A group of car-body press shops is replacing the manual transfer of steel blanks between its presses. It needs a large six-axis industrial robot arm, supplied with its stand and blank-handling tooling. One robot stands between two presses, takes a blank from one and lays it in the other, in three shifts. It must reach both dies while the arm itself stays outside the presses. Blanks can be held only from above.

The halls are at 5 to 40 °C, with oil mist and steel dust. The group's own fitters do the service, so wear parts should be catalogue items. With the drives stopped, a fitter must be able to free a trapped person at the robot itself.

About 200 robots are needed a year. This is a premium product: a stopped line costs more than the robot, but offers are still compared on price.

The maker has turning, milling, grinding, gear cutting, plate cutting, welding, painting and motor assembly. It buys castings, forgings, extrusions, mouldings, stampings, printed parts, drives and bearings.

| Need | Target or limit |
|---|---|
| Load on the tool flange, tooling included | 280 kg |
| Tool flange | ISO 9409-1, 160 mm circle |
| Reach, vertical axis to wrist centre | at least 3.0 m |
| Blank height above floor, 2.4 m from the vertical axis | 1.2 to 1.8 m |
| Turn about the vertical axis | ±150°, at 60°/s or more |
| Blank's travel past the flange, along the line | 1.5 m each way, at 4 m/s |
| Blank | to 35 kg, 3 m across the line |
| Height of what enters the open dies | at most 350 mm |
| Path accuracy at the flange | 1 mm |
| Existing floor anchors | 16 on a 1,080 mm circle, 38 mm holes |
| Total mass | at most 3.5 t |
| Supplies | 400 V three-phase, 6 bar air |

---

**What the press line asks**

Two things shape the robot. The blank travels 1.5 m past the flange to either side, and 280 kg hangs more than 3 m from the vertical axis. Link masses below are estimates until the first castings are weighed.

| Choice | Taken | Rejected, and why |
|---|---|---|
| Blank's travel | Two-stage boom, 2.48 m beam | A single-stage beam with the tooling at its middle needs 2 × (1.5 + 0.28) = 3.6 m. Its leading end would then reach 3.3 m from the flange, 1.8 m past the blank |
| Stand | 1,480 mm pedestal | On the floor, the forearm works from 4° above level to 15° below, near its largest moment. On the pedestal it points 41 to 56° down |
| Forearm drive | Motor in the frame, with crank and parallel rod | A motor and reducer at the elbow add 170 kg × 9.81 × 1.28 m = 2,130 N m to axis 2, which must then also hold the forearm's moment |
| Balancing | Spring cylinder | A counterweight giving 8,000 N m at 0.5 m weighs 1.6 t and breaks the mass limit |

The rod costs range: the forearm cannot fold over backward.

**Reach**

The lower arm is 1,280 mm long. The wrist lies 1,850 mm ahead of the elbow and 220 above it, and the shoulder 320 ahead of the vertical axis. Axis 3 stops at -60°, where the reach is 3.40 m.

**Torque at each axis**

Rated and peak values are the lesser of what the motor gives at 80% efficiency and what the reducer bears.

| Axis | Need, N m | Total ratio | Rated / peak, N m |
|---|---|---|---|
| 1 | 17,500 brings about 7,000 kg m² to 60°/s in 0.4 s | 224 | 7,000 / 17,500 |
| 2 | 13,800 at 85°, less 8,000 from the balancer; at most about 6,700 net, near 60° | 280 | 9,000 / 22,500 |
| 3 | 10,000 with forearm level | 280 | 9,000 / 22,500 |
| 4 | 1,600 with boom out and loaded | 148 | 2,300 / 5,900 |
| 5 | 1,375 with 280 kg at 0.5 m | 165 | 2,200 / 5,500 |
| 6 | 1,050 to keep the boom in line while axis 1 starts | 146 | 1,400 / 3,200 |

Three motor sizes cover this: three large, two middle, one small. At each axis's own top speed they run below 4,000 rpm; when axes 2 and 3 move the same way together, motor 3 limits their speed.

Axis 4 has a gear pair after its reducer, so that the harness can pass through a hollow shaft. With 0.2 mm of backlash at the wheel's 170 mm radius, the blank could drop by up to 2 mm at 1.75 m out. An eccentric ring round the reducer's spigot sets the play to about 0.04 mm, which leaves 0.4 mm.

**Rod and balancer**

At the end of axis 3's range the rod's lever shrinks to 196 mm, so 10,000 N m become 51 kN. The rod is 68 × 30 mm in section and buckles at about 145 kN. Its 50 mm pins see 51,000 × 28 / 12,270 = 116 MPa. At axis 3's peak of 22,500 N m these become 115 kN and 262 MPa. Rod and pins, with the notch at the collar, must be worked out for that and may have to grow.

Two nested springs pull 7 kN with the lower arm plumb and 27 kN at 85°. There the lever is 297 mm, which gives 8,000 N m. The wire then bears about 800 MPa, so this tube holds no stronger pair.

**A boom low enough for the dies**

The beam moves ±875 mm on profile rails, driven by a roller pinion and rack. Two belts round its ends move the tooling twice as far. From the cup lips to the top of the end plates is 307 mm.

At full stroke, about 90 kg of beam at 0.875 m and 80 kg of slide and blank at 1.75 m load the bearing of axis 6 with 2,150 N m. It bears 3,400.

**Pieces, materials and processes**

| Pieces | Material | Process, and what it asks |
|---|---|---|
| Base, frame, arms, crank, rod, forearm, wrist | Ductile iron | Sand cast, milled or turned; drafted walls, 4 mm stock |
| Pedestal | S235 | Cut plate and rolled tube, welded; seats faced afterwards |
| Gear and wrist covers, shoulder flanges, motor caps | A356 | Sand cast, faced |
| Motor housings; beam | 6063-T6 | Extruded, sawn; bores or rail seats machined |
| Motor shields, boom plates, tubes | 6061-T6 | Turned, laser-cut or sawn |
| Motor shafts, elbow shaft, pivot pins, tool flange | 42CrMo4 | Turned; bearing seats ground |
| Gears | 16MnCr5 | Hobbed, case-hardened; seats ground |
| Piston rod | C45 | Ground, hard-chromed |
| Balancer springs | 54SiCr6 | Coiled, shot-peened, pre-set |
| Wrist hood | PA12 | Sintered |

At 200 a year, sand patterns pay and die-casting tools do not. Iron suits the forearm for stiffness. Beyond its middle joint lie 702 mm of 200 mm tube with 12 mm walls. Their bending lets 2,750 N at 1.54 m sag by 0.5 mm; in aluminium it would be 1.3 mm.

Reducers, motor windings, brakes, resolvers, bearings, rails, rack, boom servo, cups and ejectors are bought.

**Stops and freeing a person**

A pin under the frame meets a block on the base at about 171° either way. It is S355, which yields at 335 MPa in this thickness, so it bends at roughly 335 × 50³ / 6 / 104 mm = 67 kN and is then replaced; the base is laid out for 70. S355 may reach 630 MPa, so the base must bear 126 kN. At 75°/s, ½ × 7,000 × 1.31² = 6,000 J would take 90 mm of bending at 67 kN, and at the pin's radius of 255 mm those 67 kN make 17,100 N m, less than the peak of axis 1. So the stop needs a buffer and a stronger pin, with a base to match, still to be worked out, which may cost more than the 20° of spare turn. Polyurethane dampers end axes 2 and 3; the energy and push they must take are still to be worked out, and may ask for larger ones.

Every motor has a spring-applied brake. Six release buttons on the base work only while a seventh, enabling button is held. They need the cabinet's 24 V release supply, which the stop circuit leaves on. The boom's brake has no button there; only the cabinet releases it. It needs an eighth button, and the release supply a battery.

**Harness and air**

Cables and the air hose enter at the rear of the base and rise through a 60 mm tube on axis 1. Those for the wrist and boom pass a guide post, climb inside the lower arm, and run through the hollow shaft and forearm to the wrist. A loop serves the boom, and an energy chain follows the slide.

**Building and servicing**

1. Weld, face and paint the pedestal. Build the motors on the bench with their gears on.
2. Bolt reducer 1 into the base, add the gear housing and frame, and set this on the pedestal.
3. Fit the cable tube, motor 1 and the boards, then the lower arm and after it the crank, each with its reducer and motor.
4. Lower the arm housing into the fork and push the elbow shaft through.
5. Add rod, balancer and wrist, draw in the harness, fill the oil, and calibrate at the gauge seats.
6. Fit the boom.

Each arm motor comes off with its gear. Its brake goes too, so axes 2 to 5 need locking pins, which the model lacks. The balancer must be held by a jack before its pins are freed.

**Check against the brief**

| Target | Verdict |
|---|---|
| 280 kg | Held by motor and brake (70 × 280 = 19,600 N m at axis 3); missed as a continuous rating with the forearm level, where axis 3 needs 10,000 N m against 9,000; as the link masses are estimates, its reducer must be rated for at least 11,000, which may add mass |
| Tool flange | Met for screws, 100 mm pilot and pin; missed for the rim, which is 186 mm across against the standard's 200 and must be enlarged to that |
| Reach 3.0 m | Met, 3.40 m |
| Blank height 1.2 to 1.8 m | Met, with the lower arm leaning 43 to 25° and the forearm 56 to 41° down |
| ±150° at 60°/s | Speed met, 75°/s; ±170° now, but ±150° to be checked with the buffer of axis 1's stop |
| 1.5 m each way at 4 m/s | Met, 1.75 m at 5 m/s; larger buffers must leave 1.5 m |
| 35 kg blank, 3 m wide | To be tested, after a sum of the cups' grip on oiled sheet at full acceleration; about 40 kg is expected at full stroke. The outer cups are 2.6 m apart |
| 350 mm in the dies | Met, 307 mm |
| Path accuracy 1 mm | To be tested; at 2.4 m this is 1.4 arc minutes, so the reducers' play and the arm's flex must first be added up |
| Floor anchors | Met, 16 holes of 38 mm on 1,080 mm |
| 3.5 t | 3.05 t by estimate; to be weighed |
| 400 V, 6 bar | Met, 400 V drives and 6 bar ejectors |
| 5 to 40 °C, oil mist and dust | To be tested; the boom's open rails and rack may need covers |
| Freeing a person at the robot | Buttons free the six arm axes while the release supply is on, but axes 2 to 5 may then sink: a hoist must hold the arm first, and its hitch is to be laid out; missed for the boom |
| Wear parts from catalogues | Met for bearings, seals, brakes, rails and cups; missed for the gears and the balancer's springs. Will the group take these from the maker? |
| Three shifts | Not shown; the lives of reducers, bearings, gears, springs and harness are to be worked out |
| Price | Not costed; due before release |

Weak spots, all open:

- The motors give rated torque only to 1,200 to 1,800 rpm, so full load and full speed coincide only for the seconds of a stroke. Their heat over a full cycle at 40 °C has to be worked out.
- At full reach, the arm tilts reducer 1 with about 28,000 N m of the 34,000 it bears. Hard braking there must be limited. A stop must slow the drives before the brakes close; what these add in a power cut has to be worked out, and may ask for a larger reducer.
- The boom's end buffers take 950 J. A loaded boom brings ½ × (90 + 4 × 80) × 2² = 820 J at the brief's 4 m/s, but 1,280 J at 5 m/s. The controller must slow it near the ends. In case it fails, the buffers must take 1,280 J and the servo's push, which may cost spare travel.
- The boom's servo and hoses shorten the ranges of axes 5 and 6. What is left must be checked against the line's moves.

The model that follows has none of these changes yet. All of them hold up its release, as does the group's answer about spares.

design.py (build123d, millimetres) builds the pieces and their assembly, and ends with product, the parts list, where each made piece names the folder of its shop programs. Its other words: bodies: what moves as one, the first standing still; joins: how the copies of a body hold; joints: a tree, each at 0 in the pose drawn; loops: pins that close a linkage; couples: gears, screws, belts and cables; springs: their two ends; cables: drawn only; order: each copy with the way it comes from, and how far; show: about six seconds of the product at work; stands: false if it is held, hung or bolted down; mounted: what a wall, door or bench holds; yearly: how many are made in a year; spec: the ratings, loads, sizes and flows of such a product; drives: what moves each axis; tools: tool points with their payload; tolerances: datums, sizes and fits that matter, by piece. Part 1 of 5:

FILE: design.py
"""Six-axis press-tending robot on a pedestal, with a telescopic boom and suction tooling.

Each link has its own axes: x forward, y to the robot's left (the viewer's right), z up.
"""
import math
from bisect import bisect
from collections import defaultdict, namedtuple
from contextlib import contextmanager
from functools import cache
from itertools import accumulate

from build123d import *


# ---------------------------------------------------------------- skeleton and pose
PEDESTAL_H = 1480
SHOULDER_X, SHOULDER_Z = 320, 920
LOWER_ARM, ELBOW_OFFSET, FOREARM, WRIST = 1280, 220, 1850, 200
SWING, LEAN, DIP = 14, 33.5, 50  # axis 1 to the left, lower arm from plumb, forearm from level
BEAM_OUT = -518  # the boom's beam off its middle; the tooling goes twice as far
ROD_PIN = (-490, -30)  # x, z of the parallel rod's pins, from the elbow and from axis 2
BALANCER_Y, BALANCER_RISE = 352, 300  # its plane, and its lower pin over axis 2

# ---------------------------------------------------------------- shop standards
PITCH = {3: 0.5, 4: 0.7, 5: 0.8, 6: 1, 8: 1.25, 10: 1.5, 12: 1.75, 16: 2, 20: 2.5, 24: 3}
TAP_DRILL = {3: 2.5, 4: 3.3, 5: 4.2, 6: 5, 8: 6.8, 10: 8.5, 12: 10.2, 16: 14, 20: 17.5, 24: 21}
CLEAR = {3: 3.4, 4: 4.5, 5: 5.5, 6: 6.6, 8: 9, 10: 11, 12: 13.5, 16: 17.5, 24: 25}
SINK = {4: 7.5, 5: 9.5, 6: 11, 8: 15, 10: 18, 12: 19, 16: 26}  # counterbores
HEAD = {3: (5.5, 2.5), 4: (7, 3), 5: (8.5, 4), 6: (10, 5), 8: (13, 6), 10: (16, 8), 12: (18, 10), 16: (24, 14), 24: (36, 19)}  # ISO 4762: across, key
STOCK, DRAFT = 4, 0.025  # machining stock on castings; slope of walls along the pull
SLIP, TIGHT, SNUG, LEAD = 0.06, 0.04, 0.014, 1  # play of spigots, interference of press fits and of bearing rings and keys, lead-in chamfer
BACKLASH, BOND, SHIM = 0.2, 0.1, 1  # of spur gears; play of a glued seat; a shim, chosen at assembly for the preload of its taper bearings
BREAK = 0.3  # on cut edges that a hand meets
GAUGE_D, GAUGE_L = 6, 10  # a pair of reamed seats across each joint, which a bridge gauge enters at the axis's zero

# ---------------------------------------------------------------- pedestal
PEDESTAL_D, PEDESTAL_WALL = 900, 12
FLOOR_D, FLOOR_T, FLOOR_BORE = 1220, 30, 800
ANCHOR_PCD, ANCHOR_D, ANCHORS = 1080, 38, 16
LID_T, TOP_T, TOP_BORE, TOP_CORNER = 20, 30, 500, 85
TOP_STOCK, TOP_SEAT_D = 2, 180  # the top plate is so much thicker between the seats of the feet, which are faced to one plane after welding
TUBE_H = PEDESTAL_H - FLOOR_T - LID_T - TOP_T

# ---------------------------------------------------------------- base and axis 1
BASE_H, SKIRT_Z, FOOT_H, FOOT_R, FOOT_PAD_R = 190, 8, 50, 76, 62
FOOT_ANGLES, FOOT_OUT, FOOT_SCREWS, FOOT_SPOT = (51, 129, 231, 309), 420, 30, 42
BASE_SEAT_Z, BASE_SEAT_D, BASE_BORE = 125, 576, 470
POCKET_Z, POCKET_W, POCKET_PCD = 145, 30, 536
POCKET_ANGLES = [s * (22.5 + 15 * k) for s in (1, -1) for k in range(11) if k != 8]  # one pair is left out, for the stop block
BOX_X, BOX_W, BOX_H, BOX_COVER_X, SHEET, PLATE_T = -560, 350, 100, -360, 3, 4  # connector box at the rear
NECK_Z, FRAME_Z, NECK_R, NECK_RECESS, GEAR_ROOM_Z = 218, 278, 208, 5, 262
OUTPUT_1_D, OUTPUT_1_PCD, OUTPUT_1_ANGLES, OUTPUT_1_REAR = 396, 340, [25 * k for k in range(-5, 6)], (-150, 150)  # screws into the frame, and beside motor 1 into the gear housing
SLEEVE_D, SLEEVE_Z, SLEEVE_PCD = 140, 231, 116  # hollow input of reducer 1
CABLE_TUBE_D, CABLE_TUBE_BORE, CABLE_TUBE_L, CABLE_TUBE_PCD, CABLE_FLANGE_T = 70, 60, 228, 94, 8
STOP_PIN_AT, STOP_PIN_Z, STOP_PIN_D, STOP_PIN_L, STOP_TIP_L, STOP_SEAT_D, STOP_SEAT_L = (200, -158), 305, 54, 112, 26, 50, 60
NECK_STEP_Z, NECK_STEP = 246, 3

# ---------------------------------------------------------------- gears: module, teeth, face width
Gear = namedtuple("Gear", "module teeth width backlash", defaults=[BACKLASH])
PINION_1, WHEEL_1 = Gear(3, 20, 30), Gear(3, 88, 28)
PINION_4, WHEEL_4 = Gear(5, 40, 49, 0.04), Gear(5, 68, 40, 0.04)  # after the reducer: run in as a pair with lapping paste, and set by an eccentric ring
PINION_5, IDLER_5, WHEEL_5 = Gear(3, 28, 26), Gear(3, 62, 26), Gear(3, 68, 26)


def centres(a, b):
    return a.module * (a.teeth + b.teeth) / 2


MOTOR_1_X = -centres(PINION_1, WHEEL_1)
MOTOR_4_Y = centres(PINION_4, WHEEL_4)
IDLER_X = -centres(IDLER_5, WHEEL_5)
MOTOR_5_X = IDLER_X - centres(PINION_5, IDLER_5)
GEAR_1_Z, GEAR_5_Y = 228, -214

# ---------------------------------------------------------------- motors: three sizes of one length
Motor = namedtuple("Motor", "name side pcd screw spigot bore rotor tie bearing seal stub key torque peak amps rpm brake grams")  # its bearings have C3 clearance
LARGE = Motor("Large", 188, 215, 12, 130, 160, 116, 6, ("6207", 35, 72, 17), 52, 32, 10, 65, 120, 50, 1200, 70, (7400, 6400, 3600))
MIDDLE = Motor("Middle", 135, 150, 8, 80, 114, 78, 5, ("6205", 25, 52, 15), 42, 22, 6, 26, 60, 28, 1500, 26, (4200, 2900, 1700))
SMALL = Motor("Small", 120, 135, 8, 80, 104, 72, 4, ("6204", 20, 47, 14), 35, 18, 6, 12.5, 32, 18, 1800, 15, (3400, 2550, 1200))  # 16 kPa at its air gap, shut and uncooled
STACK_Z, WINDING_Z = (36, 130), (29, 137)
SPIGOT_L, SHIELD_T, BEARING_Z, REAR_BEARING_Z, HOUSING_Z, CAP_Z, BRAKE_Z, RESOLVER_Z, MOTOR_L = 5, 22, 26, 141, 155, 160, 163, 198, 230
WAVE_H, WAVE_FREE, WAVE_W = 2, 4, 4  # the rear bearing floats in an H7 seat, and a wave washer preloads the pair: fitted and free height, width
STUB_Z, SHOULDER_OF_STUB, KEY_Z, KEY_L, SOCKET_Z = -43.5, -6, -25, 26, 200
GEAR_SEAT_Z, END_WASHER_T, END_SCREW_L = -44, 3, {10: 25, 6: 20}  # a screw in the shaft's end draws each gear onto the shoulder
TIE_PLAY = 1.5  # round the tie screws in the housing, whose holes are extruded
CAP_PLAY = 0.3  # the cap is only a cover, and centres nothing
LEADS = {"Large": (12.5, 3.3), "Middle": (9, 2.4), "Small": (7, 2)}  # the hole in the rear shield, and a phase lead of 4, 1.5 or 1 mm2

# ---------------------------------------------------------------- reducers: z from the output face toward the motor
Reducer = namedtuple("Reducer", "flange_d case_d output_d case_z flange_z flange_t length pcd screws screw out_pcd out_screws out_screw")
BIG = Reducer(444, 376, 330, 66, 156, 22, 186, 414, 32, 12, 260, 12, 16)  # axes 2 and 3
COMPACT = Reducer(200, 164, 146, 6, 20, 16, 90, 183, 16, 8, 124, 8, 10)  # axes 4 and 6
TILTING = Reducer(244, 206, 176, 14, 76, 14, 94, 226, 12, 8, 130, 8, 12)  # axis 5
RATIO = {1: 51, 2: 280, 3: 280, 4: 87, 5: 68, 6: 146}
PILOT_D, PILOT_L = 90, 5  # spigot on the outputs of reducers 2, 3 and 5
PIN_POSITION = 0.04  # of the holes for an output's pins, to its pilot
BIG_RIM, BIG_SEAT_D, BIG_MOTOR_Z = 14, 390, 261
COMPACT_RIM, COMPACT_MOTOR_Z, COMPACT_CUP_D, COMPACT_REAR_D = 10, 112, 166, 148
SMALL_TURN = 45  # in the motor flange, the small motor's threads lie between the middle motor's
ECCENTRIC_D, THROW = 168, 0.15  # the ring on reducer 4's spigot

# ---------------------------------------------------------------- frame: rows are z, x from, x to, y from, y to, fullness
HUB_Y, CHEEK_IN, CHEEK_R, LEG_IN, LEDGE_Z, DECK_Z, WALL = 184, 272, 235, 211, 765, 630, 16
CHEEK_Y = HUB_Y + BIG.flange_z
FRAME_ROWS = [(266, -232, 212, -214, 214, 2.1), (300, -258, 240, -232, 232, 2.2), (335, -290, 318, -266, 266, 2.4), (390, -308, 392, -298, 298, 3),
              (460, -300, 440, -320, 320, 4), (540, -236, 470, -331, 331, 5), (640, -130, 498, -334, 334, 6), (780, -10, 532, -334, 334, 6), (920, 96, 544, -334, 334, 6)]
FRAME_FLOOR_Z, WELL_Y = 320, 106
PAD_AT, PAD_Y, PAD_HOLES = (110, 505), 378, 80  # lifting pads on both sides
PAD_T = 42  # each is cored out from within
PIVOT_LUG_Y, PIVOT_LUG_R = 324, 52

# ---------------------------------------------------------------- lower arm, crank and parallel rod
ARM_ROWS = [(-186, -186, 186, -176, 176, 6), (20, -186, 186, -176, 176, 6), (150, -156, 180, -178, 178, 5.5), (300, -136, 170, -186, 184, 5), (600, -116, 156, -200, 204, 5),
            (1000, -100, 128, -218, 218, 5.5), (1170, -90, 104, -226, 226, 6), (1280, -84, 84, -228, 228, 6)]
ARM_WALL, HUB_R, HUB_T, FORK_IN, FORK_OUT, FORK_R = 14, 190, 44, 167, 234, 90
STOP_LUG_Y, STOP_LUG_R, STOP_LUG_ANGLES = FORK_OUT, 216, (-12, 13, 38)  # level with the fork, so that the arm lies flat on the mill
CRANK_R, ROD_LUG_Y, ROD_LUG_IN, ROD_LUG_R, CRANK_KNEE, CRANK_NECK, CRANK_Y = 168, -140, -100, 56, (-265, -120, 62), (-381, -76, 44), -160
CRANK_THROAT, THROAT_R = (-296, 14), 60  # x, z of the centre of the fillet inside the crank's knee, and its radius
HOUSING_LUG_IN, SEAT_WASHER_T = -90, 16
PIVOT_BEARING = ("22210", 50, 90, 28)  # the sealed type, which is 5 wider than the open one
EYE_W, ROD_EYE_R, EYE_PCD, EYE_LIP_D, PIN_SEAT, PIN_COLLAR, PIN_COLLAR_D = 40, 62, 106, 76, 38, 14, 62
EYE_STEP = (EYE_W - PIVOT_BEARING[3]) / 2
ROD_Y = ROD_LUG_Y - PIN_COLLAR - PIVOT_BEARING[3] / 2
WEB_Y, WEB_T, WEB_R, CRANK_BOSS_R, CRANK_LIP_Y = -92, 44, 70, 62, -105  # a bearing on axis 2 joins the lower arm's web to the crank, so both reducers share the rod's pull
ELBOW_BEARING, ELBOW_SEAT_D, ELBOW_BEARING_Y, ELBOW_BOSS_Y = ("32016", 80, 125, 29), 95, 150, 160

# ---------------------------------------------------------------- balancer: z from the elbow pin toward the lower pin
BALANCER_D, BALANCER_WALL, BALANCER_TOP, BALANCER_LID, BALANCER_END, BALANCER_COVER = 219, 12.5, 92, 16, 770, 18
BALANCER_BORE, BALANCER_PCD, GUIDE_RING, SPRING_BOSS_D = 194.5, 207, (194.25, 185, 15), 109  # the bore is honed, and greased with the springs
GUIDE_SEAT_D = GUIDE_RING[1] + 0.14  # s7: the bronze ring is warmed and shrunk on, and stays tight when the balancer runs warm
VENT_D, VENT_PCD, VENTS = 5, 99, 6  # through the piston's boss: they open the room under the lid to the breather
TOP_EYE_R, ROD_D, ROD_L, ROD_END_L, PISTON_T = 73, 90, 755, 80, 20
# The springs pull 7 kN with the lower arm plumb and 27 kN at 85 degrees, all that their wire bears in this tube: half to nine tenths of the bare arm's moment from 33 degrees on
SPRINGS = {"Outer spring": (21, 190, 10, 725), "Inner spring": (16, 142, 14, 750)}  # wire, outside, active coils, free length; pre-set, shot-peened, wound to opposite hands
SPRING_WIRE = "chrome-silicon 54SiCr6, 1600 MPa"
BALANCER_L = math.hypot(LOWER_ARM * math.sin(math.radians(LEAN)), LOWER_ARM * math.cos(math.radians(LEAN)) - BALANCER_RISE)
PISTON_Z = BALANCER_L - ROD_END_L - ROD_L
SPRING_L = BALANCER_END - PISTON_Z

# ---------------------------------------------------------------- arm housing and forearm: x from the elbow, about axis 4
BARREL_R, BARREL_X, CASE_R, LOBE_R, CASE_X, CASE_FLOOR_X, REDUCER_4_X, CASE_RIM, CASE_COVER_T = 150, 124, 197, 130, -395, -339, -325, 18, 24
FRONT_BEARING, REAR_BEARING = ("32932", 160, 220, 38), ("32930", 150, 210, 38)
SHAFT_X, SHAFT_BORE, SHAFT_FLANGE_X, SHAFT_FLANGE_D, SHAFT_PCD, WHEEL_4_PCD, WHEEL_4_X, SEAL_4_D, SEAL_4_X = -335, 100, 100, 240, 204, 125, -390, 270, 112
TUBE_X, COLLAR_X, WRIST_X, TUBE_R, TUBE_WALL, COLLAR_R, COLLAR_T, COLLAR_PCD, COLLAR_PILOT = 128, 508, 1210, 100, 12, 142, 26, 250, 190
SHAFT_PILOT, NECK_FLANGE_R = 170, 139

# ---------------------------------------------------------------- wrist: x from axis 5
NECK_X = WRIST_X - FOREARM
WRIST_OUTLINE, FORK_Y, CROTCH_X, EAR_IN, EAR_Y, EAR_R = [(0, 0, 143), (-430, 0, 135)], 122, -238, 74, 113, 100
WRIST_Y = EAR_Y + TILTING.flange_z
WRIST_COVER_H, COVER_SEAT, WRIST_RIM, MOTOR_5_BORE, PLATE_5_D, PLATE_5_T, PLATE_5_PCD = 66, 30, 17, 174, 220, 14, 192
SUPPORT_BEARING, SUPPORT_Y, TRUNNION_BORE, TRUNNION_PCD = ("6018", 90, 140, 24), 141, 56, 73
IDLER_BEARING = ("3205", 25, 52, 20.6)
IDLER_LIP, IDLER_HUB, IDLER_HUB_D = 3, 30, 72  # the bearing lies between a lip and a circlip in the hub
CIRCLIP_D, CIRCLIP_GROOVE, CIRCLIP_T, CIRCLIP_W, CIRCLIP_GAP = 55, 2.15, 2, 4.7, 16  # DIN 472 52x2 and its groove
CIRCLIP_Z = IDLER_LIP + IDLER_BEARING[3]
TOOL_FLANGE_T, TOOL_FLANGE_D, TOOL_PCD, TOOL_PILOT = 22, 186, 160, 100  # ISO 9409-1-160-11-M12
OUTPUT_6_X = WRIST - TOOL_FLANGE_T
TILT_X, TILT_R = OUTPUT_6_X - COMPACT.flange_z - COMPACT.flange_t - COMPACT_RIM, 100

# ---------------------------------------------------------------- boom: from the flange's face, x along the beam, z up
ADAPTER_H, DECK_T, DECK_L, DECK_PCD, SIDE_Y, SIDE_T, RUNNER_T, RUNNER_X = 93, 20, 220, 88, 60, 20, 15, (68, 284)
BEAM_L, BEAM_W, BEAM_H, BEAM_TOP, END_T, BEAM_STROKE = 2440, 200, 138, -258, 20, 875
RAIL_W, RAIL_H, RAIL_L, GUIDE_H, BLOCK_L, BLOCK_W, BLOCK_HOLES = 23, 22, BEAM_L, 36, 96, 70, (45, 57)  # size 25 profile rail
RAIL_SCREWS, RAIL_PITCH, RAIL_SHOULDER, SEAT_STOCK = 41, 60, (4, 3), 1.5  # each rail lies on a milled seat, against a shoulder that wide and high
BUFFER, BUFFER_Z, STRIKER_T, STRIKER_Z = (46, 70, 46), -254, 10, (-250, -196)  # length, width and height; two at each end take 950 J
RAIL_Y, SIDE_RAIL_Z, BLOCK_X, RUNNER_Z = SIDE_Y + SIDE_T / 2, -303, (120, 228), BEAM_TOP + GUIDE_H + RUNNER_T
ROLLERS, TOOTH_PITCH, RACK_W, RACK_Y, RACK_H, RACK_FOOT_T, RACK_SCREWS, RACK_PITCH = 12, 32, 24, 18, 21, 8, 10, 250  # roller pinion and its rack, whose height is that of its pitch line
SERVO_HOLES, DRUM_X, DRUM_Z, DRUM_R, DRUM_PCD, BELT_Y, ROLLER_R, BRACKET_T = 70, 171, -178, 50, 40, -18, 18, 10
PINION_R = ROLLERS * TOOTH_PITCH / (2 * math.pi)
PINION_Z = BEAM_TOP + RACK_H + round(PINION_R)
# An energy chain glides in two troughs on the beam's back; as the slide goes twice as far as the beam, its bend stays at one place there
CHAIN_W, CHAIN_H, CHAIN_Y, CHAIN_BEND_X, TROUGH_Z, TROUGH_T, TROUGH_H, TROUGH_Y = 22, 18, 119, 1175, (-260, -392), 4, 10, (131, 134)
CHAIN_END_L, CHAIN_END_RISE, CHAIN_END_SCREWS, CHAIN_END_X = 40, 36.5, (-28, -12), {"flange": 194, "slide": -248}
SLIDE_L, SLIDE_T, SLIDE_TOP, SLIDE_BOTTOM, SLIDE_BLOCK_X, TIE_L, TIE_Z, TIE_T = 580, 15, -264, -456, 195, 300, -414, 20
SLIDE_Y = BEAM_W / 2 + GUIDE_H
BAR_Z, BAR_D, BAR_WALL, BAR_END, BAR_PCD, SOCKET_T, SOCKET_L = -372, 80, 5, 1260, 118, 12, 90
YOKE_Y, YOKE_T, SIDE_TUBE_X, SIDE_TUBE_DROP, SIDE_TUBE_D, SIDE_TUBE_WALL, SIDE_TUBE_Y = (420, 1160), 20, 143, 13, 38, 3, (300, 1370)
CUP_X, CUP_Z, CUP_D, CUP_H, CUPS = 312, -515, 110, 56, [(-1, -1300), (1, -1300), (1, -565), (1, 565), (1, 1300), (-1, 1300)]


# ================================================================ features
UP, DOWN, LEFT, RIGHT, FORE, AFT = (0, 0, 1), (0, 0, -1), (0, 1, 0), (0, -1, 0), (1, 0, 0), (-1, 0, 0)
BELOW, ABOVE = (Align.CENTER, Align.CENTER, Align.MAX), (Align.CENTER, Align.CENTER, Align.MIN)
SIDE = Plane.XZ  # outlines in x and z; its heights run along -y
CUT = Mode.SUBTRACT


def facing(x, y, z, way=UP):
    """The plane of a face that looks that way."""
    return Plane((x, y, z), x_dir=LEFT if way[0] else FORE, z_dir=way)


def polar(r, angle):
    return r * math.cos(math.radians(angle)), r * math.sin(math.radians(angle))


def spots(plane, points):
    return [Plane(plane.from_local_coords((u, v, 0)), x_dir=plane.x_dir, z_dir=plane.z_dir) for u, v in points]


def ring(plane, pcd, angles, start=0):
    """A bolt circle: so many holes, evenly spaced, or holes at these angles."""
    angles = [start + 360 * k / angles for k in range(angles)] if isinstance(angles, int) else angles
    return spots(plane, [polar(pcd / 2, a) for a in angles])


def along(plane, places):
    return spots(plane, [(x, 0) for x in places])


def grid(plane, u, v):
    return spots(plane, [(a * u / 2, b * v / 2) for a in (-1, 1) for b in (-1, 1)])


def lifted(planes, by):
    return [p.offset(by) for p in planes]


def turned_over(planes, through=0):
    """The same holes from the other side of a wall that thick."""
    return [Plane(p.origin - p.z_dir * through, x_dir=p.x_dir, z_dir=-p.z_dir) for p in planes]


def holes(planes, d, depth, over=0):
    with Locations(*lifted(planes, over)):
        Cylinder(d / 2, depth + over, align=BELOW, mode=CUT)


def tapped(planes, m, depth, over=0):
    """Blind threads, drilled three pitches deeper."""
    holes(planes, m, depth, over)
    holes(planes, TAP_DRILL[m], depth + 3 * PITCH[m])


def sunk(planes, m, grip, depth):
    """Counterbored holes, from the faces that the heads bear on."""
    holes(planes, SINK[m], 0, depth)
    holes(planes, CLEAR[m], grip)


def clamp_holes(planes, d, depth):
    """For the screws that hold a piece on the mill's table; a drill sinks their heads under the face."""
    holes(planes, d, depth)
    for plane in planes:
        spun([(0, 0), (9, 0), (9, -5), (0, -10.4)], plane, CUT)


def journal(bearing):
    """The diameter that a bearing's inner ring is pressed on (k5; m6 from 150 up)."""
    return bearing[1] + (SNUG if bearing[1] < 150 else TIGHT)


def housed(bearing):
    """The bore that its outer ring is pressed into (M7)."""
    return bearing[2] - (SNUG if bearing[1] < 150 else TIGHT)


def dowelled(planes, d, depth):
    holes(planes, d, depth)
    holes(planes, d - 0.3, depth + 2)


def radial(axis, r, angle):
    """The face that looks outward at that radius and angle from a plane's normal."""
    return Plane(axis.from_local_coords((*polar(r, angle), 0)), x_dir=axis.z_dir, z_dir=axis.from_local_coords((*polar(1, angle), 0)) - axis.origin)


def gauge_seat(*planes):
    dowelled(lifted(planes, 2), GAUGE_D, GAUGE_L + 2)


def corners(profile):
    """A profile's points, with a chamfer wherever a third number gives one."""
    points = []
    for k, (r, z, *size) in enumerate(profile):
        if not size or size[0] < 0:
            points.append((r, z))
            continue
        for near in (profile[k - 1], profile[(k + 1) % len(profile)]):
            share = size[0] / math.hypot(near[0] - r, near[1] - z)
            points.append((r + (near[0] - r) * share, z + (near[1] - z) * share))
    return points


def shaped(profile):
    """A face from points; a third number is a chamfer or, if negative, a radius."""
    face = Face(Wire.make_polygon(corners(profile)))
    face = face if face.normal_at().Z > 0 else Face(Wire.make_polygon(corners(profile)[::-1]))
    for u, v, *size in profile:
        if size and size[0] < 0:
            face = face.fillet_2d(-size[0], [face.vertices().sort_by_distance((u, v, 0))[0]])
    return face


def spun(profile, at=Plane.XY, mode=Mode.ADD):
    """Revolves a profile (r, z) about the plane's normal."""
    revolve(Plane(at.origin, x_dir=at.x_dir, z_dir=-at.y_dir) * shaped(profile), Axis(at.origin, at.z_dir), mode=mode)


def band(outer, inner, z0, z1):
    return [(inner / 2, z0), (outer / 2, z0), (outer / 2, z1), (inner / 2, z1)]


def bored(plane, d, depth):
    """A seat with its lead-in."""
    spun([(0, 0), (d / 2 + LEAD, 0), (d / 2, -LEAD), (d / 2, -depth), (0, -depth)], plane, CUT)


def broken(plate):
    """Breaks the edges round both faces of a plate."""
    faces = plate.faces().sort_by(Axis.Z)
    chamfer(faces[0].edges() + faces[-1].edges(), BREAK)


def faced(plane, d, stock=3 * STOCK):
    """Takes the stock off a round face."""
    holes([plane], d, 0, stock)


def outline(circles, inset=0):
    """What a belt round these circles (u, v, r), taken anticlockwise, encloses; one of negative radius presses on the belt's back."""
    circles = [(Vector(u, v), r - inset) for u, v, r in circles]
    if len(circles) == 1:
        return Face(Wire.make_circle(circles[0][1], Plane(circles[0][0])))
    ways = [math.degrees(math.atan2((b - a).Y, (b - a).X) - math.acos((r - s) / (b - a).length)) for (a, r), (b, s) in zip(circles, circles[1:] + circles[:1])]
    edges = []
    for k, (a, r) in enumerate(circles):
        b, s = circles[(k + 1) % len(circles)]
        turn = (ways[k] - ways[k - 1]) % math.copysign(360, r)
        edges.append(Edge.make_three_point_arc(*(a + Vector(polar(r, ways[k - 1] + turn * f)) for f in (0, 0.5, 1))))
        edges.append(Edge.make_line(a + Vector(polar(r, ways[k])), b + Vector(polar(s, ways[k]))))
    return Face(Wire(edges))


def box(u0, u1, v0, v1, r):
    """The corner circles of a rounded rectangle."""
    return [(u0 + r, v0 + r, r), (u1 - r, v0 + r, r), (u1 - r, v1 - r, r), (u0 + r, v1 - r, r)]


def block(plane, circles, levels, edge=0):
    """A loft of one outline through levels (height, inset), with a radius round the last."""
    with BuildPart() as p:
        loft([plane.offset(h) * outline(circles, inset) for h, inset in levels], ruled=True)
        if edge:
            fillet(p.faces().sort_by(Axis(plane.origin, plane.z_dir))[-1 if levels[-1][0] > levels[0][0] else 0].edges(), edge)
    return p.part


def pad(plane, circles, root, tip, edge=0):
    """A boss with that outline at its tip, which grows by the draft toward its root."""
    return block(plane, circles, [(root, -DRAFT * abs(tip - root)), (tip, 0)], edge)


def across(circles, half, edge=0):
    """A boss along y to both sides of the parting."""
    with BuildPart() as p:
        add(block(SIDE, circles, [(half, 0), (0, -DRAFT * half), (-half, 0)]))
        if edge:
            ends = p.faces().sort_by(Axis.Y)
            fillet(ends[0].edges() + ends[-1].edges(), edge)
    return p.part


def ridge(plane, reach=450, slope=0.018):
    """Cuts a face that crosses the parting y = 0 to a shallow roof, for its draft."""
    section = [plane.origin + Vector(0, y, 0) + plane.z_dir * h for y, h in ((0, 0), (reach, -slope * reach), (reach, 40), (-reach, 40), (-reach, -slope * reach))]
    along = plane.z_dir.cross(Vector(LEFT))
    extrude(Face(Wire.make_polygon(section)), reach, dir=along, both=True, mode=CUT)


def teeth(gear):
    """Involute teeth of 20 degrees, one of them on +x."""
    pitch, angle = gear.module * gear.teeth / 2, math.radians(20)
    base, tip, root = pitch * math.cos(angle), pitch + gear.module, pitch - 1.25 * gear.module
    involute = lambda r: math.tan(a := math.acos(min(base / r, 1))) - a
    half = lambda r: math.degrees((math.pi * gear.module - gear.backlash) / 4 / pitch + involute(pitch) - involute(r))
    radii = [max(base, root) + (tip - max(base, root)) * (k / 5) ** 1.5 for k in range(6)]
    edges = []
    for k in range(gear.teeth):
        a, step = 360 * k / gear.teeth, 360 / gear.teeth
        for s in (-1, 1):
            edges.append(Edge.make_spline([Vector(polar(r, a + s * half(r))) for r in radii]))
            if base > root:
                edges.append(Edge.make_line(polar(root, a + s * half(root)), polar(base, a + s * half(root))))
        edges.append(Edge.make_three_point_arc(*(polar(tip, a + s * half(tip)) for s in (-1, 0, 1))))
        edges.append(Edge.make_three_point_arc(*(polar(root, b) for b in (a + half(root), a + step / 2, a + step - half(root)))))
    return Face(Wire(edges))


def tip_r(gear):
    return gear.module * (gear.teeth / 2 + 1)


# ---------------------------------------------------------------- sculpted bodies
def section(x, y0, y1, z0, z1, n, slope):
    """The outline across X at x. n: 2 an ellipse, 6 nearly square. Both halves lean in from z = 0 by slope, the draft."""
    y, half, edges = (y0 + y1) / 2, (y1 - y0) / 2, []
    for high in (z1, z0):
        lean = min(slope * abs(high), 0.6 * half)
        turns = [k * math.pi / 400 for k in range(401)]
        rise = [abs(math.sin(t)) ** (2 / n) if 0 < k < 400 else 0 for k, t in enumerate(turns)]
        fine = [Vector(x, y + (half - lean * r) * math.copysign(abs(math.cos(t)) ** (2 / n), math.cos(t)), high * r) for t, r in zip(turns, rise)]
        run = [0, *accumulate((b - a).length for a, b in zip(fine, fine[1:]))]
        places = [(bisect(run, s := run[-1] * k / 12) - 1, s) for k in range(1, 12)]
        points = [fine[0], *(fine[i] + (fine[i + 1] - fine[i]) * ((s - run[i]) / (run[i + 1] - run[i])) for i, s in places), fine[-1]]
        ways = [Vector(0, -lean, way * high).normalized() * (run[-1] / 12) for way in (1, -1)]
        edges.append(Edge.make_spline(points, ways, parameters=list(range(13)), scale=False))
    return Wire(edges)


def even(rows, count=20):
    """Rows at even steps, on curves that pass through the given ones and never overshoot them."""
    steps = [math.hypot(b[0] - a[0], max(abs(v - u) for u, v in zip(a[1:5], b[1:5]))) for a, b in zip(rows, rows[1:])]
    rates = [[(v - u) / h for u, v in zip(a, b)] for a, b, h in zip(rows, rows[1:], steps)]
    slopes = [rates[0], *([2 * p * q / (p + q) if p * q > 0 else 0 for p, q in zip(a, b)] for a, b in zip(rates, rates[1:])), rates[-1]]
    out = []
    for i in range(count):
        s, k = i * sum(steps) / (count - 1), 0
        while k < len(steps) - 1 and s > steps[k]:
            s, k = s - steps[k], k + 1
        t, h = s / steps[k], steps[k]
        out.append([(1 + 2 * t) * (1 - t) ** 2 * a + t * (1 - t) ** 2 * h * p + t * t * (3 - 2 * t) * b + t * t * (t - 1) * h * q
                    for a, b, p, q in zip(rows[k], rows[k + 1], slopes[k], slopes[k + 1])])
    return out


def body(rows, wall=0):
    """A smooth solid that rises along z through rows (z, x0, x1, y0, y1, n), parted at y = 0; with wall, the room inside it."""
    near = lambda rows, k: (rows[max(k - 1, 0)], rows[min(k + 1, len(rows) - 1)])
    slope = lambda rows, k, i: (near(rows, k)[1][i] - near(rows, k)[0][i]) / (near(rows, k)[1][0] - near(rows, k)[0][0])
    rows = even([(r[0], *(r[i] + wall * math.hypot(1, slope(rows, k, i)) * (1 if i % 2 else -1) for i in range(1, 5)), r[5]) for k, r in enumerate(rows)])
    steep = [math.hypot(1, max(abs(slope(rows, k, 1)), abs(slope(rows, k, 2)))) for k in range(len(rows))]
    return Solid.make_loft([Plane((0, 0, 0), x_dir=UP, z_dir=LEFT) * section(*r, DRAFT * s) for r, s in zip(rows, steep)])


# ================================================================ pedestal
FEET = [Plane(polar(FOOT_OUT, a), x_dir=polar(1, a), z_dir=UP) for a in FOOT_ANGLES]
FOOT_HOLES = [p for foot in FEET for p in spots(foot, [(0, -FOOT_SCREWS), (0, FOOT_SCREWS)])]
FOOT_DOWELS = [p for foot in FEET[::2] for p in spots(foot, [(42, 0)])]
TOP_CLAMPS = ring(facing(0, 0, TOP_STOCK), TOP_BORE + 100, FOOT_ANGLES)  # holes to screw it to the mill's table


def make_floor_flange():
    with BuildPart() as p:
        spun(band(FLOOR_D, FLOOR_BORE, 0, FLOOR_T))
        holes(ring(facing(0, 0, FLOOR_T), ANCHOR_PCD, ANCHORS), ANCHOR_D, FLOOR_T)
        broken(p)
    return p.part


def make_pedestal_tube():
    with BuildPart() as p:
        spun(band(PEDESTAL_D, PEDESTAL_D - 2 * PEDESTAL_WALL, 0, TUBE_H))
    return p.part


def make_pedestal_lid():
    with BuildPart() as p:
        spun(band(PEDESTAL_D, TOP_BORE - 40, 0, LID_T))
        broken(p)
    return p.part


def make_top_plate():
    with BuildPart() as p:
        extrude(facing(0, 0, -TOP_T) * outline([(*polar(FOOT_OUT, a), TOP_CORNER) for a in FOOT_ANGLES]), TOP_T + TOP_STOCK)
        holes([Plane.XY], TOP_BORE, TOP_T, TOP_STOCK)
        broken(p)
        holes(FEET, TOP_SEAT_D, 0, TOP_STOCK)
        holes(TOP_CLAMPS, 9, TOP_T + TOP_STOCK)
        holes(FOOT_HOLES, 24, TOP_T)
        holes(FOOT_DOWELS, 16, TOP_T)
    return p.part


# ================================================================ base
POCKETS = ring(facing(0, 0, POCKET_Z), POCKET_PCD, POCKET_ANGLES)
BOX_COVER = box(BOX_X, BOX_COVER_X, -BOX_W / 2, BOX_W / 2, 16)
BOX_COVER_HOLES = spots(facing(0, 0, BOX_H), [(x, y) for x in (BOX_X + 30, BOX_COVER_X - 20) for y in (-163, 163)] + [(BOX_X + 10, 0), (BOX_COVER_X - 10, 0)])
BOX_END = facing(BOX_X, 0, (BOX_H + SKIRT_Z) / 2, AFT)
BOX_END_HOLES = grid(BOX_END, 292, 56)
STOP_BLOCK = Plane((*polar(math.hypot(*STOP_PIN_AT), STOP_ANGLE := 180 + math.degrees(math.atan2(STOP_PIN_AT[1], STOP_PIN_AT[0]))), BASE_H), x_dir=polar(1, STOP_ANGLE), z_dir=UP)
STOP_SLOT_W, STOP_SLOT_DEPTH = 32, 30  # the block is keyed into the base, so its screws take no shear
STOP_BLOCK_OUTLINE, STOP_BLOCK_SCREWS, STOP_BLOCK_H, STOP_BLOCK_GRIP = box(-13, 42, (SLIP - STOP_SLOT_W) / 2, (STOP_SLOT_W - SLIP) / 2, 4), (1, 28), 20, 7
STOP_BLOCK_HOLES = along(STOP_BLOCK.offset(-STOP_SLOT_DEPTH), STOP_BLOCK_SCREWS)
DRAIN_1, DRAIN_L = facing(313, 0, 168, FORE), 78  # its pipe reaches through the wall to the reducer's port
WAY_Z = (SKIRT_Z + 10, 82)  # floor and roof of the harness's way to the rear
EARTH, BASE_HOLDER = facing(-480, -130, WAY_Z[0]), facing(-345, 44, WAY_Z[1], DOWN)  # the earth screw's seat is masked from paint
BASE_CLAMPS = [p for foot in FEET for p in spots(foot.offset(FOOT_H + STOCK), [(-34, -62)])]  # holes to screw it to the mill's table


def rib(start, end, thick):
    """A rib from the cone down to a foot: its crest runs from start to end."""
    side = (Vector(end) - Vector(start)).cross(Vector(UP)).normalized()
    ends = [[Vector(x, y, h) + side * s * (thick / 2 + DRAFT * (z - h)) for s, h in ((-1, 30), (1, 30), (1, z), (-1, z))] for x, y, z in (start, end)]
    loft([Face(Wire.make_polygon(points)) for points in ends], ruled=True)


@cache
def base_skin():
    with BuildPart() as p:
        spun([(0, SKIRT_Z), (392, SKIRT_Z), (390, 30, -14), (316, 130, -30), (302, BASE_H + STOCK), (0, BASE_H + STOCK)])
        for foot in FEET:
            add(pad(foot, [(0, 0, FOOT_R), (-140, 0, 130)], SKIRT_Z, FOOT_H + STOCK, 8))
            add(pad(foot, [(0, 0, FOOT_PAD_R)], SKIRT_Z, -STOCK))
            for s in (-1, 1):
                rib(foot.from_local_coords((-158, s * 146, 152)), foot.from_local_coords((8, s * 64, 44)), 14)
        for s in (-1, 1):  # the two ribs that guard the drain plug
            rib((285, s * 52, 182), (378, s * 52, 34), 14)
        add(pad(Plane.XY, box(BOX_X - 3, -250, -BOX_W / 2, BOX_W / 2, 16), SKIRT_Z, BOX_H + STOCK))
    return p.part


@cache
def base_core():
    with BuildPart() as p:
        seat, bore = BASE_SEAT_Z - STOCK, BASE_BORE / 2 - STOCK
        spun([(0, -40), (366, -40), (368, SKIRT_Z), (367, 22, -10), (293, seat), (bore, seat), (bore, POCKET_Z), (bore + 7, POCKET_Z + 4), (bore + 7, BASE_H + 40), (0, BASE_H + 40)])
        add(pad(Plane.XY, box(BOX_X + 20, -270, -150, 150, 20), *WAY_Z))
        add(pad(Plane.XY, box(BOX_X + 20, BOX_COVER_X - 20, -149, 149, 20), 70, BOX_H + 40))
        add(pad(Plane.XY, box(BOX_X - 30, BOX_X + 50, -132, 132, 10), 28, 80))  # window for the sockets
    return p.part


def make_base():
    with BuildPart() as p:
        add(base_skin())
        add(base_core(), mode=CUT)
        holes([Plane.XY], 1100, 3 * STOCK)
        faced(facing(0, 0, BASE_SEAT_Z, DOWN), BASE_SEAT_D, 2 * STOCK)
        faced(facing(0, 0, BASE_H), 620)
        bored(facing(0, 0, BASE_SEAT_Z, DOWN), BASE_BORE, POCKET_Z + 5 - BASE_SEAT_Z)
        with BuildSketch(facing(0, 0, POCKET_Z)):
            with Locations(*[Rot(0, 0, a) * Pos(POCKET_PCD / 2 + 30, 0) for a in POCKET_ANGLES]):
                SlotCenterToCenter(60, POCKET_W)
        extrude(amount=BASE_H, mode=CUT)
        holes(POCKETS, CLEAR[16], POCKET_Z - BASE_SEAT_Z)
        holes(lifted(FOOT_HOLES, FOOT_H), FOOT_SPOT, 0, 60)
        holes(lifted(FOOT_HOLES, FOOT_H), CLEAR[24], FOOT_H)
        dowelled(turned_over(FOOT_DOWELS), 16, 22)
        holes(BASE_CLAMPS, 9, FOOT_H + STOCK)
        extrude(facing(0, 0, BOX_H) * outline(box(BOX_X - 40, BOX_COVER_X + 2, -220, 220, 10)), 3 * STOCK, mode=CUT)
        extrude(BOX_END * outline(box(-220, 220, -70, 70, 10)), 3 * STOCK, mode=CUT)
        tapped(BOX_COVER_HOLES, 6, 12)
        tapped(BOX_END_HOLES, 6, 12)
        with Locations(STOP_BLOCK):
            Box(160, STOP_SLOT_W, STOP_SLOT_DEPTH, align=BELOW, mode=CUT)
        tapped(STOP_BLOCK_HOLES, 12, 22)
        gauge_seat(facing(0, POCKET_PCD / 2, BASE_H))
        holes([DRAIN_1], CLEAR[16], DRAIN_L + 7)
        holes([EARTH], 6, WAY_Z[0] - SKIRT_Z)
        holes([BASE_HOLDER], 8, BOX_H + STOCK - WAY_Z[1])
    return p.part


def make_stop_block():
    with BuildPart() as p:
        extrude(facing(0, 0, -STOP_SLOT_DEPTH) * outline(STOP_BLOCK_OUTLINE), STOP_SLOT_DEPTH + STOP_BLOCK_H)
        sunk(along(facing(0, 0, STOP_BLOCK_GRIP), STOP_BLOCK_SCREWS), 12, STOP_SLOT_DEPTH + STOP_BLOCK_GRIP, STOP_BLOCK_H - STOP_BLOCK_GRIP)
    return p.part


# ================================================================ gear housing of axis 1
MOTOR_1 = facing(MOTOR_1_X, 0, FRAME_Z)
NECK_OUTLINE = [(0, 0, NECK_R), (-222, 66, 44), (-222, -66, 44)]
NECK_DOWELS = ring(facing(0, 0, FRAME_Z), 376, (62, -62))
PINION_WAY, END_SCREW_WAY = 2 * tip_r(PINION_1) + 4, 24  # the pinion's way stops short of the land that seals on the reducer
NECK_PLUGS = spots(facing(0, 0, FRAME_Z), [(70, 0), (-20, 115), (-20, -115)])  # the first is the oil filler; the others close the holes that hold it on the mill


def motor_holes(m, plane):
    return ring(plane, m.pcd, 4, 45)


def cable_tube_holes(plane):
    return ring(plane, CABLE_TUBE_PCD, 4, 45)


@cache
def gear_housing_skin():
    with BuildPart() as p:
        low = NECK_Z - NECK_RECESS - STOCK
        add(pad(Plane.XY, NECK_OUTLINE, low, FRAME_Z + STOCK))
        add(pad(Plane.XY, [(x, y, r + NECK_STEP + 1) for x, y, r in NECK_OUTLINE], low, NECK_STEP_Z))
    return p.part


@cache
def gear_housing_core():
    with BuildPart() as p:
        low = NECK_Z - NECK_RECESS - STOCK
        spun([(0, low - 30), (tip_r(WHEEL_1) + 6, low - 30), (tip_r(WHEEL_1) + 7, low), (tip_r(WHEEL_1) + 5, GEAR_ROOM_Z, -5), (31, GEAR_ROOM_Z), (30, FRAME_Z + 30), (0, FRAME_Z + 30)])
    return p.part


def make_gear_housing():
    with BuildPart() as p:
        add(gear_housing_skin())
        add(gear_housing_core(), mode=CUT)
        faced(facing(0, 0, FRAME_Z), 600)
        faced(facing(0, 0, NECK_Z - NECK_RECESS, DOWN), 600)
        bored(facing(0, 0, NECK_Z - NECK_RECESS, DOWN), OUTPUT_1_D, NECK_RECESS)
        bored(MOTOR_1, LARGE.spigot, SPIGOT_L + 1)
        holes([MOTOR_1], PINION_WAY, FRAME_Z - GEAR_1_Z + 3)
        holes([MOTOR_1], END_SCREW_WAY, FRAME_Z - NECK_Z)
        bored(facing(0, 0, FRAME_Z), CABLE_TUBE_D, FRAME_Z - GEAR_ROOM_Z)
        holes(ring(facing(0, 0, FRAME_Z), OUTPUT_1_PCD, OUTPUT_1_ANGLES), CLEAR[16], FRAME_Z - NECK_Z)
        tapped(turned_over(ring(facing(0, 0, NECK_Z), OUTPUT_1_PCD, OUTPUT_1_REAR)), 16, 28)
        holes(motor_holes(LARGE, MOTOR_1)[::3], 12, FRAME_Z - GEAR_ROOM_Z + 2)
        tapped(motor_holes(LARGE, MOTOR_1)[1:3], 12, 24)
        holes(cable_tube_holes(facing(0, 0, FRAME_Z)), 6, FRAME_Z - GEAR_ROOM_Z)
        dowelled(NECK_DOWELS, 12, 15)
        gauge_seat(facing(0, NECK_R + NECK_STEP + 1, (NECK_Z + NECK_STEP_Z) / 2, LEFT))
        clamp_holes(NECK_PLUGS, 8, FRAME_Z - GEAR_ROOM_Z)
    return p.part


# ================================================================ frame
def cheek(s):
    """The outer face of the cheek on side s."""
    return facing(SHOULDER_X, s * CHEEK_Y, SHOULDER_Z, (0, s, 0))


def frame_pad(s):
    return facing(PAD_AT[0], s * PAD_Y, PAD_AT[1], (0, s, 0))


def pad_outline(inset=0):
    x, z = 66 - inset, 63 - inset
    return box(PAD_AT[0] - x, PAD_AT[0] + x, PAD_AT[1] - z, PAD_AT[1] + z, 18)


PIVOT_LUG = facing(SHOULDER_X, PIVOT_LUG_Y, SHOULDER_Z + BALANCER_RISE, LEFT)
STOP_PIN = facing(*STOP_PIN_AT, STOP_PIN_Z, DOWN)
DAMPER = facing(SHOULDER_X + 168, 230, LEDGE_Z)
REAR_DAMPER, SHELF_X, SHELF_H = facing(SHOULDER_X - STOP_LUG_R, DAMPER.origin.Y, 928), (76, 200), 60  # on a shelf inside the cheek: the same lug meets it as the arm leans back
EYE_RELIEF, EYE_RELIEF_Z = box(-220, -20, -216, -100, 20), 590  # the lower eye of the rod dips into it as the forearm rises
CRANK_DAMPER, DAMPER_BOSS_D, DAMPER_BOSS_H = facing(4, -118, 620), 40, 40  # the crank meets it as the forearm rises past 24 degrees
STOP_RIB, STOP_RIB_T = [(-120, 582), (-120, 618), (-137, 618), (-162, 632), (-324, 632), (-324, 580), (-180, 550, -40)], 22  # y, z of the rib that carries its boss
POST_AT, POST_SCREWS = facing(96, -70, DECK_Z), (-14, 14)
POST_HOLES = along(POST_AT, POST_SCREWS)
GROMMETS = [Plane((-109, s * 262, 640), x_dir=(s * 0.26, 0.7, 0), z_dir=(-0.7, s * 0.26, 0.66)) for s in (1, -1)]  # where the cables of motors 2 and 3 leave
GROMMET = (32, 26, 26)  # a split one, in a hole that lets the plug through


def saddle(grow):
    """The room between the legs and over the deck, in which the lower arm and the crank swing."""
    with BuildPart() as p:
        sections = [(-400, DECK_Z), (130, DECK_Z), (440, 520), (700, 500)]
        loft([facing(x, 0, 0, FORE) * outline(box(-LEG_IN - grow, LEG_IN + grow, z - grow, LEDGE_Z + 100, 70 + grow)) for x, z in sections], ruled=True)
    return p.part


@cache
def frame_skin():
    with BuildPart() as p:
        add(body(FRAME_ROWS))
        add(across([(SHOULDER_X, SHOULDER_Z, CHEEK_R)], CHEEK_Y + STOCK))
        add(pad(SIDE, [(SHOULDER_X, SHOULDER_Z + BALANCER_RISE, PIVOT_LUG_R), (SHOULDER_X, SHOULDER_Z + 130, 95)], 0, -PIVOT_LUG_Y - STOCK))
        add(across(pad_outline(), PAD_Y + STOCK))
        add(pad(SIDE, box(STOP_PIN_AT[0] - 50, STOP_PIN_AT[0] + 40, STOP_PIN_Z - STOCK, 372, 10), 0, 40 - STOP_PIN_AT[1], 6))
        ridge(facing(0, 0, FRAME_Z - 5.8, DOWN))
    return p.part


@cache
def frame_core():
    with BuildPart() as p:
        add(body(FRAME_ROWS, WALL))
        holes([facing(0, 0, FRAME_FLOOR_Z)], 1400, 100)
        holes([facing(0, 0, LEDGE_Z - 2 * WALL)], 1400, 0, 300)
        add(saddle(WALL), mode=CUT)
        holes([cheek(1)], BIG.case_d + 70, 2 * CHEEK_Y)
        holes([STOP_PIN], 84, STOP_SEAT_L)  # boss for the stop pin
        add(across(pad_outline(WALL), PAD_Y - PAD_T, 10))
        spun(band(STOP_SEAT_D - 2 * STOCK, 0, -STOP_SEAT_L - 10, 14), STOP_PIN)
        add(saddle(0))
        extrude(facing(0, 0, LEDGE_Z) * outline(box(-300, 700, -CHEEK_IN, CHEEK_IN, 10)), 540)
        extrude(facing(0, 0, REAR_DAMPER.origin.Z) * outline(box(*SHELF_X, LEG_IN, CHEEK_Y, 8)), -SHELF_H, mode=CUT)
        spun(band(BIG.case_d + 16, 0, -CHEEK_IN, CHEEK_IN), facing(SHOULDER_X, 0, SHOULDER_Z, LEFT))
        add(across([(SHOULDER_X, SHOULDER_Z, BIG.case_d / 2 - STOCK - 9)], CHEEK_Y + 40))
        extrude(facing(0, 0, FRAME_Z - 40) * outline(box(-266, 88, -WELL_Y, WELL_Y, 24)), 260)  # well for motor 1 and the harness
        extrude(facing(0, 0, 470) * outline(box(-340, 56, -160, 160, 40)), 200)
        extrude(facing(0, 0, EYE_RELIEF_Z) * outline(EYE_RELIEF), LEDGE_Z - EYE_RELIEF_Z)
        extrude(facing(CRANK_DAMPER.origin.X, 0, 0, FORE) * shaped(STOP_RIB), STOP_RIB_T / 2, both=True, mode=CUT)
        holes([CRANK_DAMPER], DAMPER_BOSS_D, DAMPER_BOSS_H)  # boss for the crank's damper
        extrude(facing(300, 0, 0, FORE) * outline([(-66, 392, 26), (66, 392, 26), (80, 428, 32), (-80, 428, 32)]), 200)  # front window
    return p.part

def make_frame():
    with BuildPart() as p:
        add(frame_skin())
        add(frame_core(), mode=CUT)
        faced(facing(0, 0, FRAME_Z, DOWN), 700)
        faced(STOP_PIN, STOP_PIN_D + 12, 20)
        bored(STOP_PIN, STOP_SEAT_D, STOP_SEAT_L)
        tapped(turned_over(ring(facing(0, 0, FRAME_Z), OUTPUT_1_PCD, OUTPUT_1_ANGLES)), 16, 28)
        dowelled(turned_over(NECK_DOWELS), 12, 16)
        for s in (-1, 1):
            faced(cheek(s), 2 * CHEEK_R + 10)
            bored(cheek(s), BIG.case_d, CHEEK_Y - CHEEK_IN)
            tapped(ring(cheek(s), BIG.pcd, BIG.screws), BIG.screw, 28)
            faced(frame_pad(s), 190)
            tapped(grid(frame_pad(s), PAD_HOLES, PAD_HOLES), 16, 26)
        faced(PIVOT_LUG, 2 * PIVOT_LUG_R + 6)
        bored(PIVOT_LUG, PIVOT_BEARING[1], PIVOT_LUG_Y - CHEEK_IN)
        holes([DAMPER], 10, 40)
        tapped([REAR_DAMPER, CRANK_DAMPER], 10, 18)
        holes(POST_HOLES, 8, WALL)
        holes(GROMMETS, GROMMET[0], 34, 20)
        gauge_seat(radial(cheek(1).offset(-40), CHEEK_R + 1, STOP_LUG_ANGLES[-1] - 90))
    return p.part


# ================================================================ lower arm
ARM_HUB, WEB = facing(0, HUB_Y, 0, LEFT), facing(0, WEB_Y, 0, RIGHT)
ARM_SPOTS, KEY_WAY_D = [facing(116, 150, 1070, FORE), facing(175, 0, 240, FORE)], 26  # sunk threads in its front; the way of the key to the web's screw
# The stops of axis 3, on pads on its back: the crank meets the lower damper, the arm housing the upper
DAMPER_PADS, DAMPER_PAD_L, DAMPER_PAD_HALF = [(-124, 410), (-100, 950)], 140, 22  # x, z at their ends
ARM_DAMPERS = [Plane((x - DRAFT * DAMPER_PAD_HALF, DAMPER_PAD_HALF - DAMPER_PAD_L, z), x_dir=UP, z_dir=(-1, -DRAFT, 0)) for x, z in DAMPER_PADS]


def output_dowels(r, plane):
    """The two pins of a reducer's output: they carry its torque, and go together one way only."""
    return ring(plane, r.out_pcd, (15, 165) if r is BIG else (45, 135) if r is TILTING else (90, 225))


ARM_SIDE_HOLES = [(40, 330), (-30, 480), (40, 780), (-20, 1000)]  # x, z of threads that hold it on the mill's table


def fork(s):
    return facing(0, s * FORK_OUT, LOWER_ARM, (0, s, 0))


@cache
def lower_arm_skin():
    with BuildPart() as p:
        add(body(ARM_ROWS))
        holes([facing(0, 0, 10)], 700, 300)
        add(block(SIDE, [(0, 0, HUB_R)], [(180, 0), (0, -DRAFT * 184), (-HUB_Y - STOCK, 0)]))
        add(across([(0, LOWER_ARM, FORK_R)], FORK_OUT + STOCK))
        for a, b in zip(STOP_LUG_ANGLES, STOP_LUG_ANGLES[1:]):
            add(pad(SIDE, [(*polar(STOP_LUG_R, 90 - c), 18 + (a < 0)) for c in (a, b)], -100, -STOP_LUG_Y - STOCK))
        for x, z in DAMPER_PADS:
            add(pad(SIDE, box(x, x + ARM_WALL, z - DAMPER_PAD_HALF, z + DAMPER_PAD_HALF, 3), 0, DAMPER_PAD_L))
    return p.part


@cache
def lower_arm_core():
    with BuildPart() as p:
        add(body(ARM_ROWS, ARM_WALL))
        holes([facing(0, 0, LOWER_ARM - 160)], 700, 0, 300)
        holes([facing(0, 0, 10)], 700, 300)
        spun(band(2 * HUB_R + 20, 0, -HUB_T, 20), ARM_HUB, CUT)
        spun([(0, -HUB_Y), (HUB_R - 20, -HUB_Y), (HUB_R - 20, -HUB_T, -12), (0, -HUB_T)], ARM_HUB)
        below = [(-230, -230), (150, -230), (122, -130), (58, 10)]  # room for the crank's hub, behind an apron
        extrude(facing(-230, 0, 0, FORE) * shaped([*below, (0, 132, -40), (-230, 118)]), 330)
        extrude(facing(100, 0, 0, FORE) * shaped([*below, (42, 44, -20), (-86, 40, -10), (-130, 76, -20), (-230, 74)]), 130)
        spun(band(2 * CRANK_R + 12, 0, 94, 230), SIDE)
        extrude(SIDE.offset(86) * shaped([(-230, 60), (150, 60), (110, 150, -60), (-150, 285), (-230, 285)]), 144)
        extrude(SIDE * shaped([(-160, LOWER_ARM + 130), (-160, LOWER_ARM - 150), (0, LOWER_ARM - 98, -120), (160, LOWER_ARM - 130), (160, LOWER_ARM + 130)]), FORK_IN, both=True)
        spun(band(ELBOW_SEAT_D - 2 * STOCK, 0, -FORK_OUT - 40, FORK_OUT + 40), facing(0, 0, LOWER_ARM, LEFT))
        extrude(facing(0, 0, LOWER_ARM - 190) * outline(box(10, 84, -10, 110, 24)), 120)  # the harness's way out
        extrude(facing(100, 0, 527, FORE) * outline([(0, -25, 44), (0, 25, 44)]), 100)  # oval window
        with BuildPart(mode=CUT):  # the web that hangs from the front and rear walls to the axis
            add(block(WEB, [(0, 0, WEB_R), (150, 250, 30), (-115, 320, 30)], [(-WEB_T, 0), (-6, 0)]))
            add(block(WEB, [(0, 0, WEB_R - 20)], [(-8, 0), (STOCK, 0)]))
    return p.part


def make_lower_arm():
    with BuildPart() as p:
        add(lower_arm_skin())
        add(lower_arm_core(), mode=CUT)
        faced(ARM_HUB, 2 * HUB_R + 2, 80)
        bored(ARM_HUB, PILOT_D, PILOT_L + 1)
        holes([ARM_HUB], KEY_WAY_D, HUB_T)
        tapped(ring(ARM_HUB, BIG.out_pcd, BIG.out_screws), BIG.out_screw, 28)
        holes(output_dowels(BIG, ARM_HUB), 16, 21)
        faced(WEB, 2 * WEB_R - 30)
        bored(WEB, PIVOT_BEARING[1], WEB_T)
        holes(ARM_SPOTS, 18, 0, 8)
        clamp_holes(ARM_SPOTS, 8, 22)
        holes(ARM_DAMPERS, 10, 2 * ARM_WALL)
        gauge_seat(radial(facing(0, STOP_LUG_Y - 16, 0, LEFT), STOP_LUG_R + 18, STOP_LUG_ANGLES[-1] - 90), facing(FORK_R + 1, -200, LOWER_ARM, FORE))
        faced(facing(0, STOP_LUG_Y, 0, LEFT), 2 * STOP_LUG_R + 60)
        for s in (-1, 1):
            faced(fork(s), 2 * FORK_R + 10)
            bored(fork(s), ELBOW_SEAT_D, FORK_OUT - FORK_IN)
        holes([facing(x, 250, z, LEFT) for x, z in ARM_SIDE_HOLES], 8, 500)
    return p.part


# ================================================================ crank and parallel rod
CRANK_HUB, ROD_LUG = facing(0, -HUB_Y, 0, RIGHT), facing(ROD_PIN[0], ROD_LUG_Y, ROD_PIN[1], RIGHT)
CRANK_CLAMPS = [(-215, -70), (-215, -150), (-380, -78)]
ROD_CLAMPS = [(0, z) for z in (130, LOWER_ARM / 2, LOWER_ARM - 130)]


@cache
def crank_skin():
    with BuildPart() as p:
        add(pad(SIDE, [(0, 0, CRANK_R)], -ROD_LUG_IN, HUB_Y + STOCK))
        add(pad(SIDE, [(0, 0, CRANK_R - 12), (*CRANK_THROAT, -THROAT_R), CRANK_NECK, CRANK_KNEE], -ROD_LUG_IN, -CRANK_Y, 8))
        add(pad(SIDE, [(0, 0, CRANK_R - 15), (*CRANK_THROAT, -THROAT_R - 1), (*ROD_PIN, ROD_LUG_R - 6), (*CRANK_KNEE[:2], CRANK_KNEE[2] - 3)], -ROD_LUG_IN, -ROD_LUG_Y + 3, 6))
        add(pad(SIDE, [(*ROD_PIN, ROD_LUG_R)], -ROD_LUG_IN, -ROD_LUG_Y + STOCK))
    return p.part


@cache
def crank_core():
    with BuildPart() as p:
        spun([(0, 60), (102, 60), (104, -ROD_LUG_IN), (100, HUB_Y - 24, -12), (CRANK_BOSS_R + 2, HUB_Y - 24, -12), (CRANK_BOSS_R, -ROD_LUG_IN), (EYE_LIP_D / 2, -ROD_LUG_IN),
              (EYE_LIP_D / 2, HUB_Y + 40), (0, HUB_Y + 40)], SIDE)
    return p.part


def make_crank():
    with BuildPart() as p:
        add(crank_skin())
        add(crank_core(), mode=CUT)
        faced(CRANK_HUB, 2 * CRANK_R + 10)
        bored(CRANK_HUB, housed(PIVOT_BEARING), HUB_Y + CRANK_LIP_Y)  # one bore for the reducer's pilot and the bearing, whose ring floats 1 off the lip
        tapped(ring(CRANK_HUB, BIG.out_pcd, BIG.out_screws), BIG.out_screw, 28)
        holes(output_dowels(BIG, CRANK_HUB), 16, 21)
        faced(ROD_LUG, 2 * ROD_LUG_R + 10)
        bored(ROD_LUG, PIVOT_BEARING[1], ROD_LUG_IN - ROD_LUG_Y)
        holes(spots(SIDE.offset(HUB_Y), CRANK_CLAMPS), 9, HUB_Y)
    return p.part


def eye_holes(plane):
    return ring(plane, EYE_PCD, 4, 45)


def eye(plane):
    """The seat of a pivot bearing, from the eye's outer face."""
    bored(plane, housed(PIVOT_BEARING), EYE_W - EYE_STEP)
    holes([plane], EYE_LIP_D, EYE_W)
    tapped(eye_holes(plane), 6, 12)


ROD_EYES = [facing(0, -EYE_W / 2, z, RIGHT) for z in (0, LOWER_ARM)]


@cache
def parallel_rod_skin():
    with BuildPart() as p:
        add(across([(0, 0, 34), (0, LOWER_ARM, 34)], EYE_W / 2 - 5, 8))
        for z in (0, LOWER_ARM):
            add(block(SIDE, [(0, z, ROD_EYE_R)], [(EYE_W / 2 + STOCK, 0), (0, -0.6), (-EYE_W / 2, 0)]))
    return p.part


@cache
def parallel_rod_core():
    with BuildPart() as p:
        for z in (0, LOWER_ARM):
            spun(band(EYE_LIP_D, 0, -50, 50), facing(0, 0, z, LEFT))
    return p.part
